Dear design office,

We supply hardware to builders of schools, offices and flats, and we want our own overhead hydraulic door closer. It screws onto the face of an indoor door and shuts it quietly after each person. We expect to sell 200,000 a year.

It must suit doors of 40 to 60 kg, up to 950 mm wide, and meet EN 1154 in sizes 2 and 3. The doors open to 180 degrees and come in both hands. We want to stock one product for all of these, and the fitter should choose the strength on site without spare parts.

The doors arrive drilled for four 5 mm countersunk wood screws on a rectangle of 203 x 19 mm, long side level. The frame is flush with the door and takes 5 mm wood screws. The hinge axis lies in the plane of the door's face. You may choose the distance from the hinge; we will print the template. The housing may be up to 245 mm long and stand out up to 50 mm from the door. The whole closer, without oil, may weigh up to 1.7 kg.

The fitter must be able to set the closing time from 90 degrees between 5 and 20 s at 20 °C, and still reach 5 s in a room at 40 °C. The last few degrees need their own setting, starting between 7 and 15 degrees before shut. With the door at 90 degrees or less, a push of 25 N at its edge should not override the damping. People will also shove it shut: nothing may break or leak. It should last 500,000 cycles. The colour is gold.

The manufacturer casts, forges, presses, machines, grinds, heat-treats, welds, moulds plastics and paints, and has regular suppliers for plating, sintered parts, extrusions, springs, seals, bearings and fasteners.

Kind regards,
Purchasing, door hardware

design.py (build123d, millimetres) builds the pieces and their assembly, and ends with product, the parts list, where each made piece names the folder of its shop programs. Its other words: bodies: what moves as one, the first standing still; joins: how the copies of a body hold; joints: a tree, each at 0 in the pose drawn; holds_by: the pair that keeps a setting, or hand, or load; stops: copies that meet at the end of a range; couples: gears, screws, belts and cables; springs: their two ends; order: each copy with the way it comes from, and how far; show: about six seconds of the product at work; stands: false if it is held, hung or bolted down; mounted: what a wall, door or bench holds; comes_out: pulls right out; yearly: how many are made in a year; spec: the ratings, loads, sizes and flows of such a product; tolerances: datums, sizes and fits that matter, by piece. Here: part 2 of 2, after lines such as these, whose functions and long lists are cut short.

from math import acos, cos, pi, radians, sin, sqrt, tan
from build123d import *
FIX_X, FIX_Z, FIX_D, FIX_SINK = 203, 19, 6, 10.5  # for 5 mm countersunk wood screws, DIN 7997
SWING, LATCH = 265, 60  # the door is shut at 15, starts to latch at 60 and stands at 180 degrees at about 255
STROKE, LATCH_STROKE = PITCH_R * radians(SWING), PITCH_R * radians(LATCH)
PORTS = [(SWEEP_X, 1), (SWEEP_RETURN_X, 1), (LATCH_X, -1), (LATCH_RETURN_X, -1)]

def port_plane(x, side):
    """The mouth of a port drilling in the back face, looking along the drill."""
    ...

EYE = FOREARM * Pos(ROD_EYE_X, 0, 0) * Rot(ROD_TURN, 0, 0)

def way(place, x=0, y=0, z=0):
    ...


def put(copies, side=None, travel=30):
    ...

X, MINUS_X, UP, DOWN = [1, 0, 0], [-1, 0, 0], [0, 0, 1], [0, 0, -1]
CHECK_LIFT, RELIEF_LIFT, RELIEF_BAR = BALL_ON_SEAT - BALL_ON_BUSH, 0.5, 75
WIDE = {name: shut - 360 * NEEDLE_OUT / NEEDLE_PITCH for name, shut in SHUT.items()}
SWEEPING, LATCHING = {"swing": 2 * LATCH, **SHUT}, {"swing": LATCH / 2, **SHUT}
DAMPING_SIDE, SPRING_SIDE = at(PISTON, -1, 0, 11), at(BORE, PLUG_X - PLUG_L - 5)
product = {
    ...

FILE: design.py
    "order": [
        put("Body-1"),
        *[put(f"Sealing ball-{n}", list(-port_plane(*port).z_dir), 10) for n, port in enumerate(PORTS, 1)],
        {"group": "piston", "steps": [put("Piston-1"), put("Relief spring-1", MINUS_X), put("Check ball-1, Relief ball-1", MINUS_X),
                                      put("Valve bush-1, Valve bush-2", MINUS_X)]},
        put("@piston", MINUS_X, 110),
        {"group": "left plug", "steps": [put("End plug-1"), put("Plug O-ring-1", X)]},
        put("@left plug", MINUS_X, 40),
        put("Pinion-1", UP, 70),  # the piston on the plug, any flat in the gauge at SQUARE_ANGLE; a tooth out is 30 degrees off
        *[step for n, out, inward in ((1, UP, DOWN), (2, DOWN, UP)) for step in (
            {"group": f"bearing {n}", "steps": [put(f"Bearing nut-{n}"), put(f"Shaft O-ring-{n}, Nut O-ring-{n}", inward),
                                                put(f"Needle bearing-{n}", inward)]},
            put(f"@bearing {n}", out))],
        put("Outer spring-1, Inner spring-1", X, 130),
        {"group": "right plug", "steps": [put("End plug-2"), put("Plug O-ring-2, Spring seat-1", MINUS_X)]},
        put("@right plug", X, 40),
        *[step for n in (1, 2) for step in (
            {"group": f"needle {n}", "steps": [put(f"Speed needle-{n}"), put(f"Needle O-ring-{n}", MINUS_X)]},
            put(f"@needle {n}", MINUS_X, 50))],
        {"group": "shoe", "steps": [put("Knuckle-1"), put("Rod-1", way(EYE, x=-1)), put("Cross rivet-1", way(EYE, y=1)),
                                    put("Shoe-1", way(EYE, x=1), 40), put("Shoe pin-1", way(EYE, z=1))]},
        {"group": "arm", "steps": [put("Main arm-1"), put("Hub-1", DOWN), put("Elbow washer-1", UP), put("Elbow bush-1", UP),
                                   put("Forearm-1", UP), put("Elbow pin-1", UP), put("@shoe", way(EYE, x=1), 60)]},
        put("@arm", UP),
        put("Arm screw-1", UP, 14),
    ],

    "show": [
        {"move": {"check valve": CHECK_LIFT}, "seconds": 0.2},
        {"move": {"swing": 190, "elbow": 125, "swivel": -40}, "seconds": 1.8},  # the door is opened
        {"move": {"check valve": 0}, "seconds": 0.3},
        {"move": {"swing": LATCH, "elbow": 40, "swivel": -12}, "seconds": 3.4, "steady": True},  # sweep
        {"move": {"swing": 0, "elbow": 0, "swivel": 0}, "seconds": 0.8},  # latch
    ],
    "spec": {
        "grams": 1400,  # without oil
        "mates": [["Body-1", f"holes {FIX_X}"]],
        "work": [{"drive": "swing", "by": "arm", "out": "stroke", "travel": STROKE}],
        "loads": [{"joint": "swing", "newton_metres": 36}, {"in": "Body-1", "bar": RELIEF_BAR}],  # the door forced shut
        "flows": [
            {"of": "oil", "bar": 17, "in": DAMPING_SIDE, "out": SPRING_SIDE,
             "open": {**SWEEPING, "sweep": WIDE["sweep"]}, "shut": {**LATCHING, "sweep": WIDE["sweep"]}},
            {"of": "oil", "bar": 10, "in": DAMPING_SIDE, "out": SPRING_SIDE,
             "open": {**LATCHING, "latch": WIDE["latch"]}, "shut": {**SWEEPING, "latch": WIDE["latch"]}},
            {"of": "oil", "bar": 1, "in": SPRING_SIDE, "out": DAMPING_SIDE, "open": {**SWEEPING, "check valve": CHECK_LIFT}, "shut": SWEEPING},
            {"of": "oil", "bar": RELIEF_BAR, "in": DAMPING_SIDE, "out": SPRING_SIDE,
             "open": {**SWEEPING, "relief valve": RELIEF_LIFT}, "shut": SWEEPING}],
    },
    "stands": False,
    "mounted": ["Body-1"],  # the shoe too is screwed on, to the frame; the six wood screws are the installer's
}
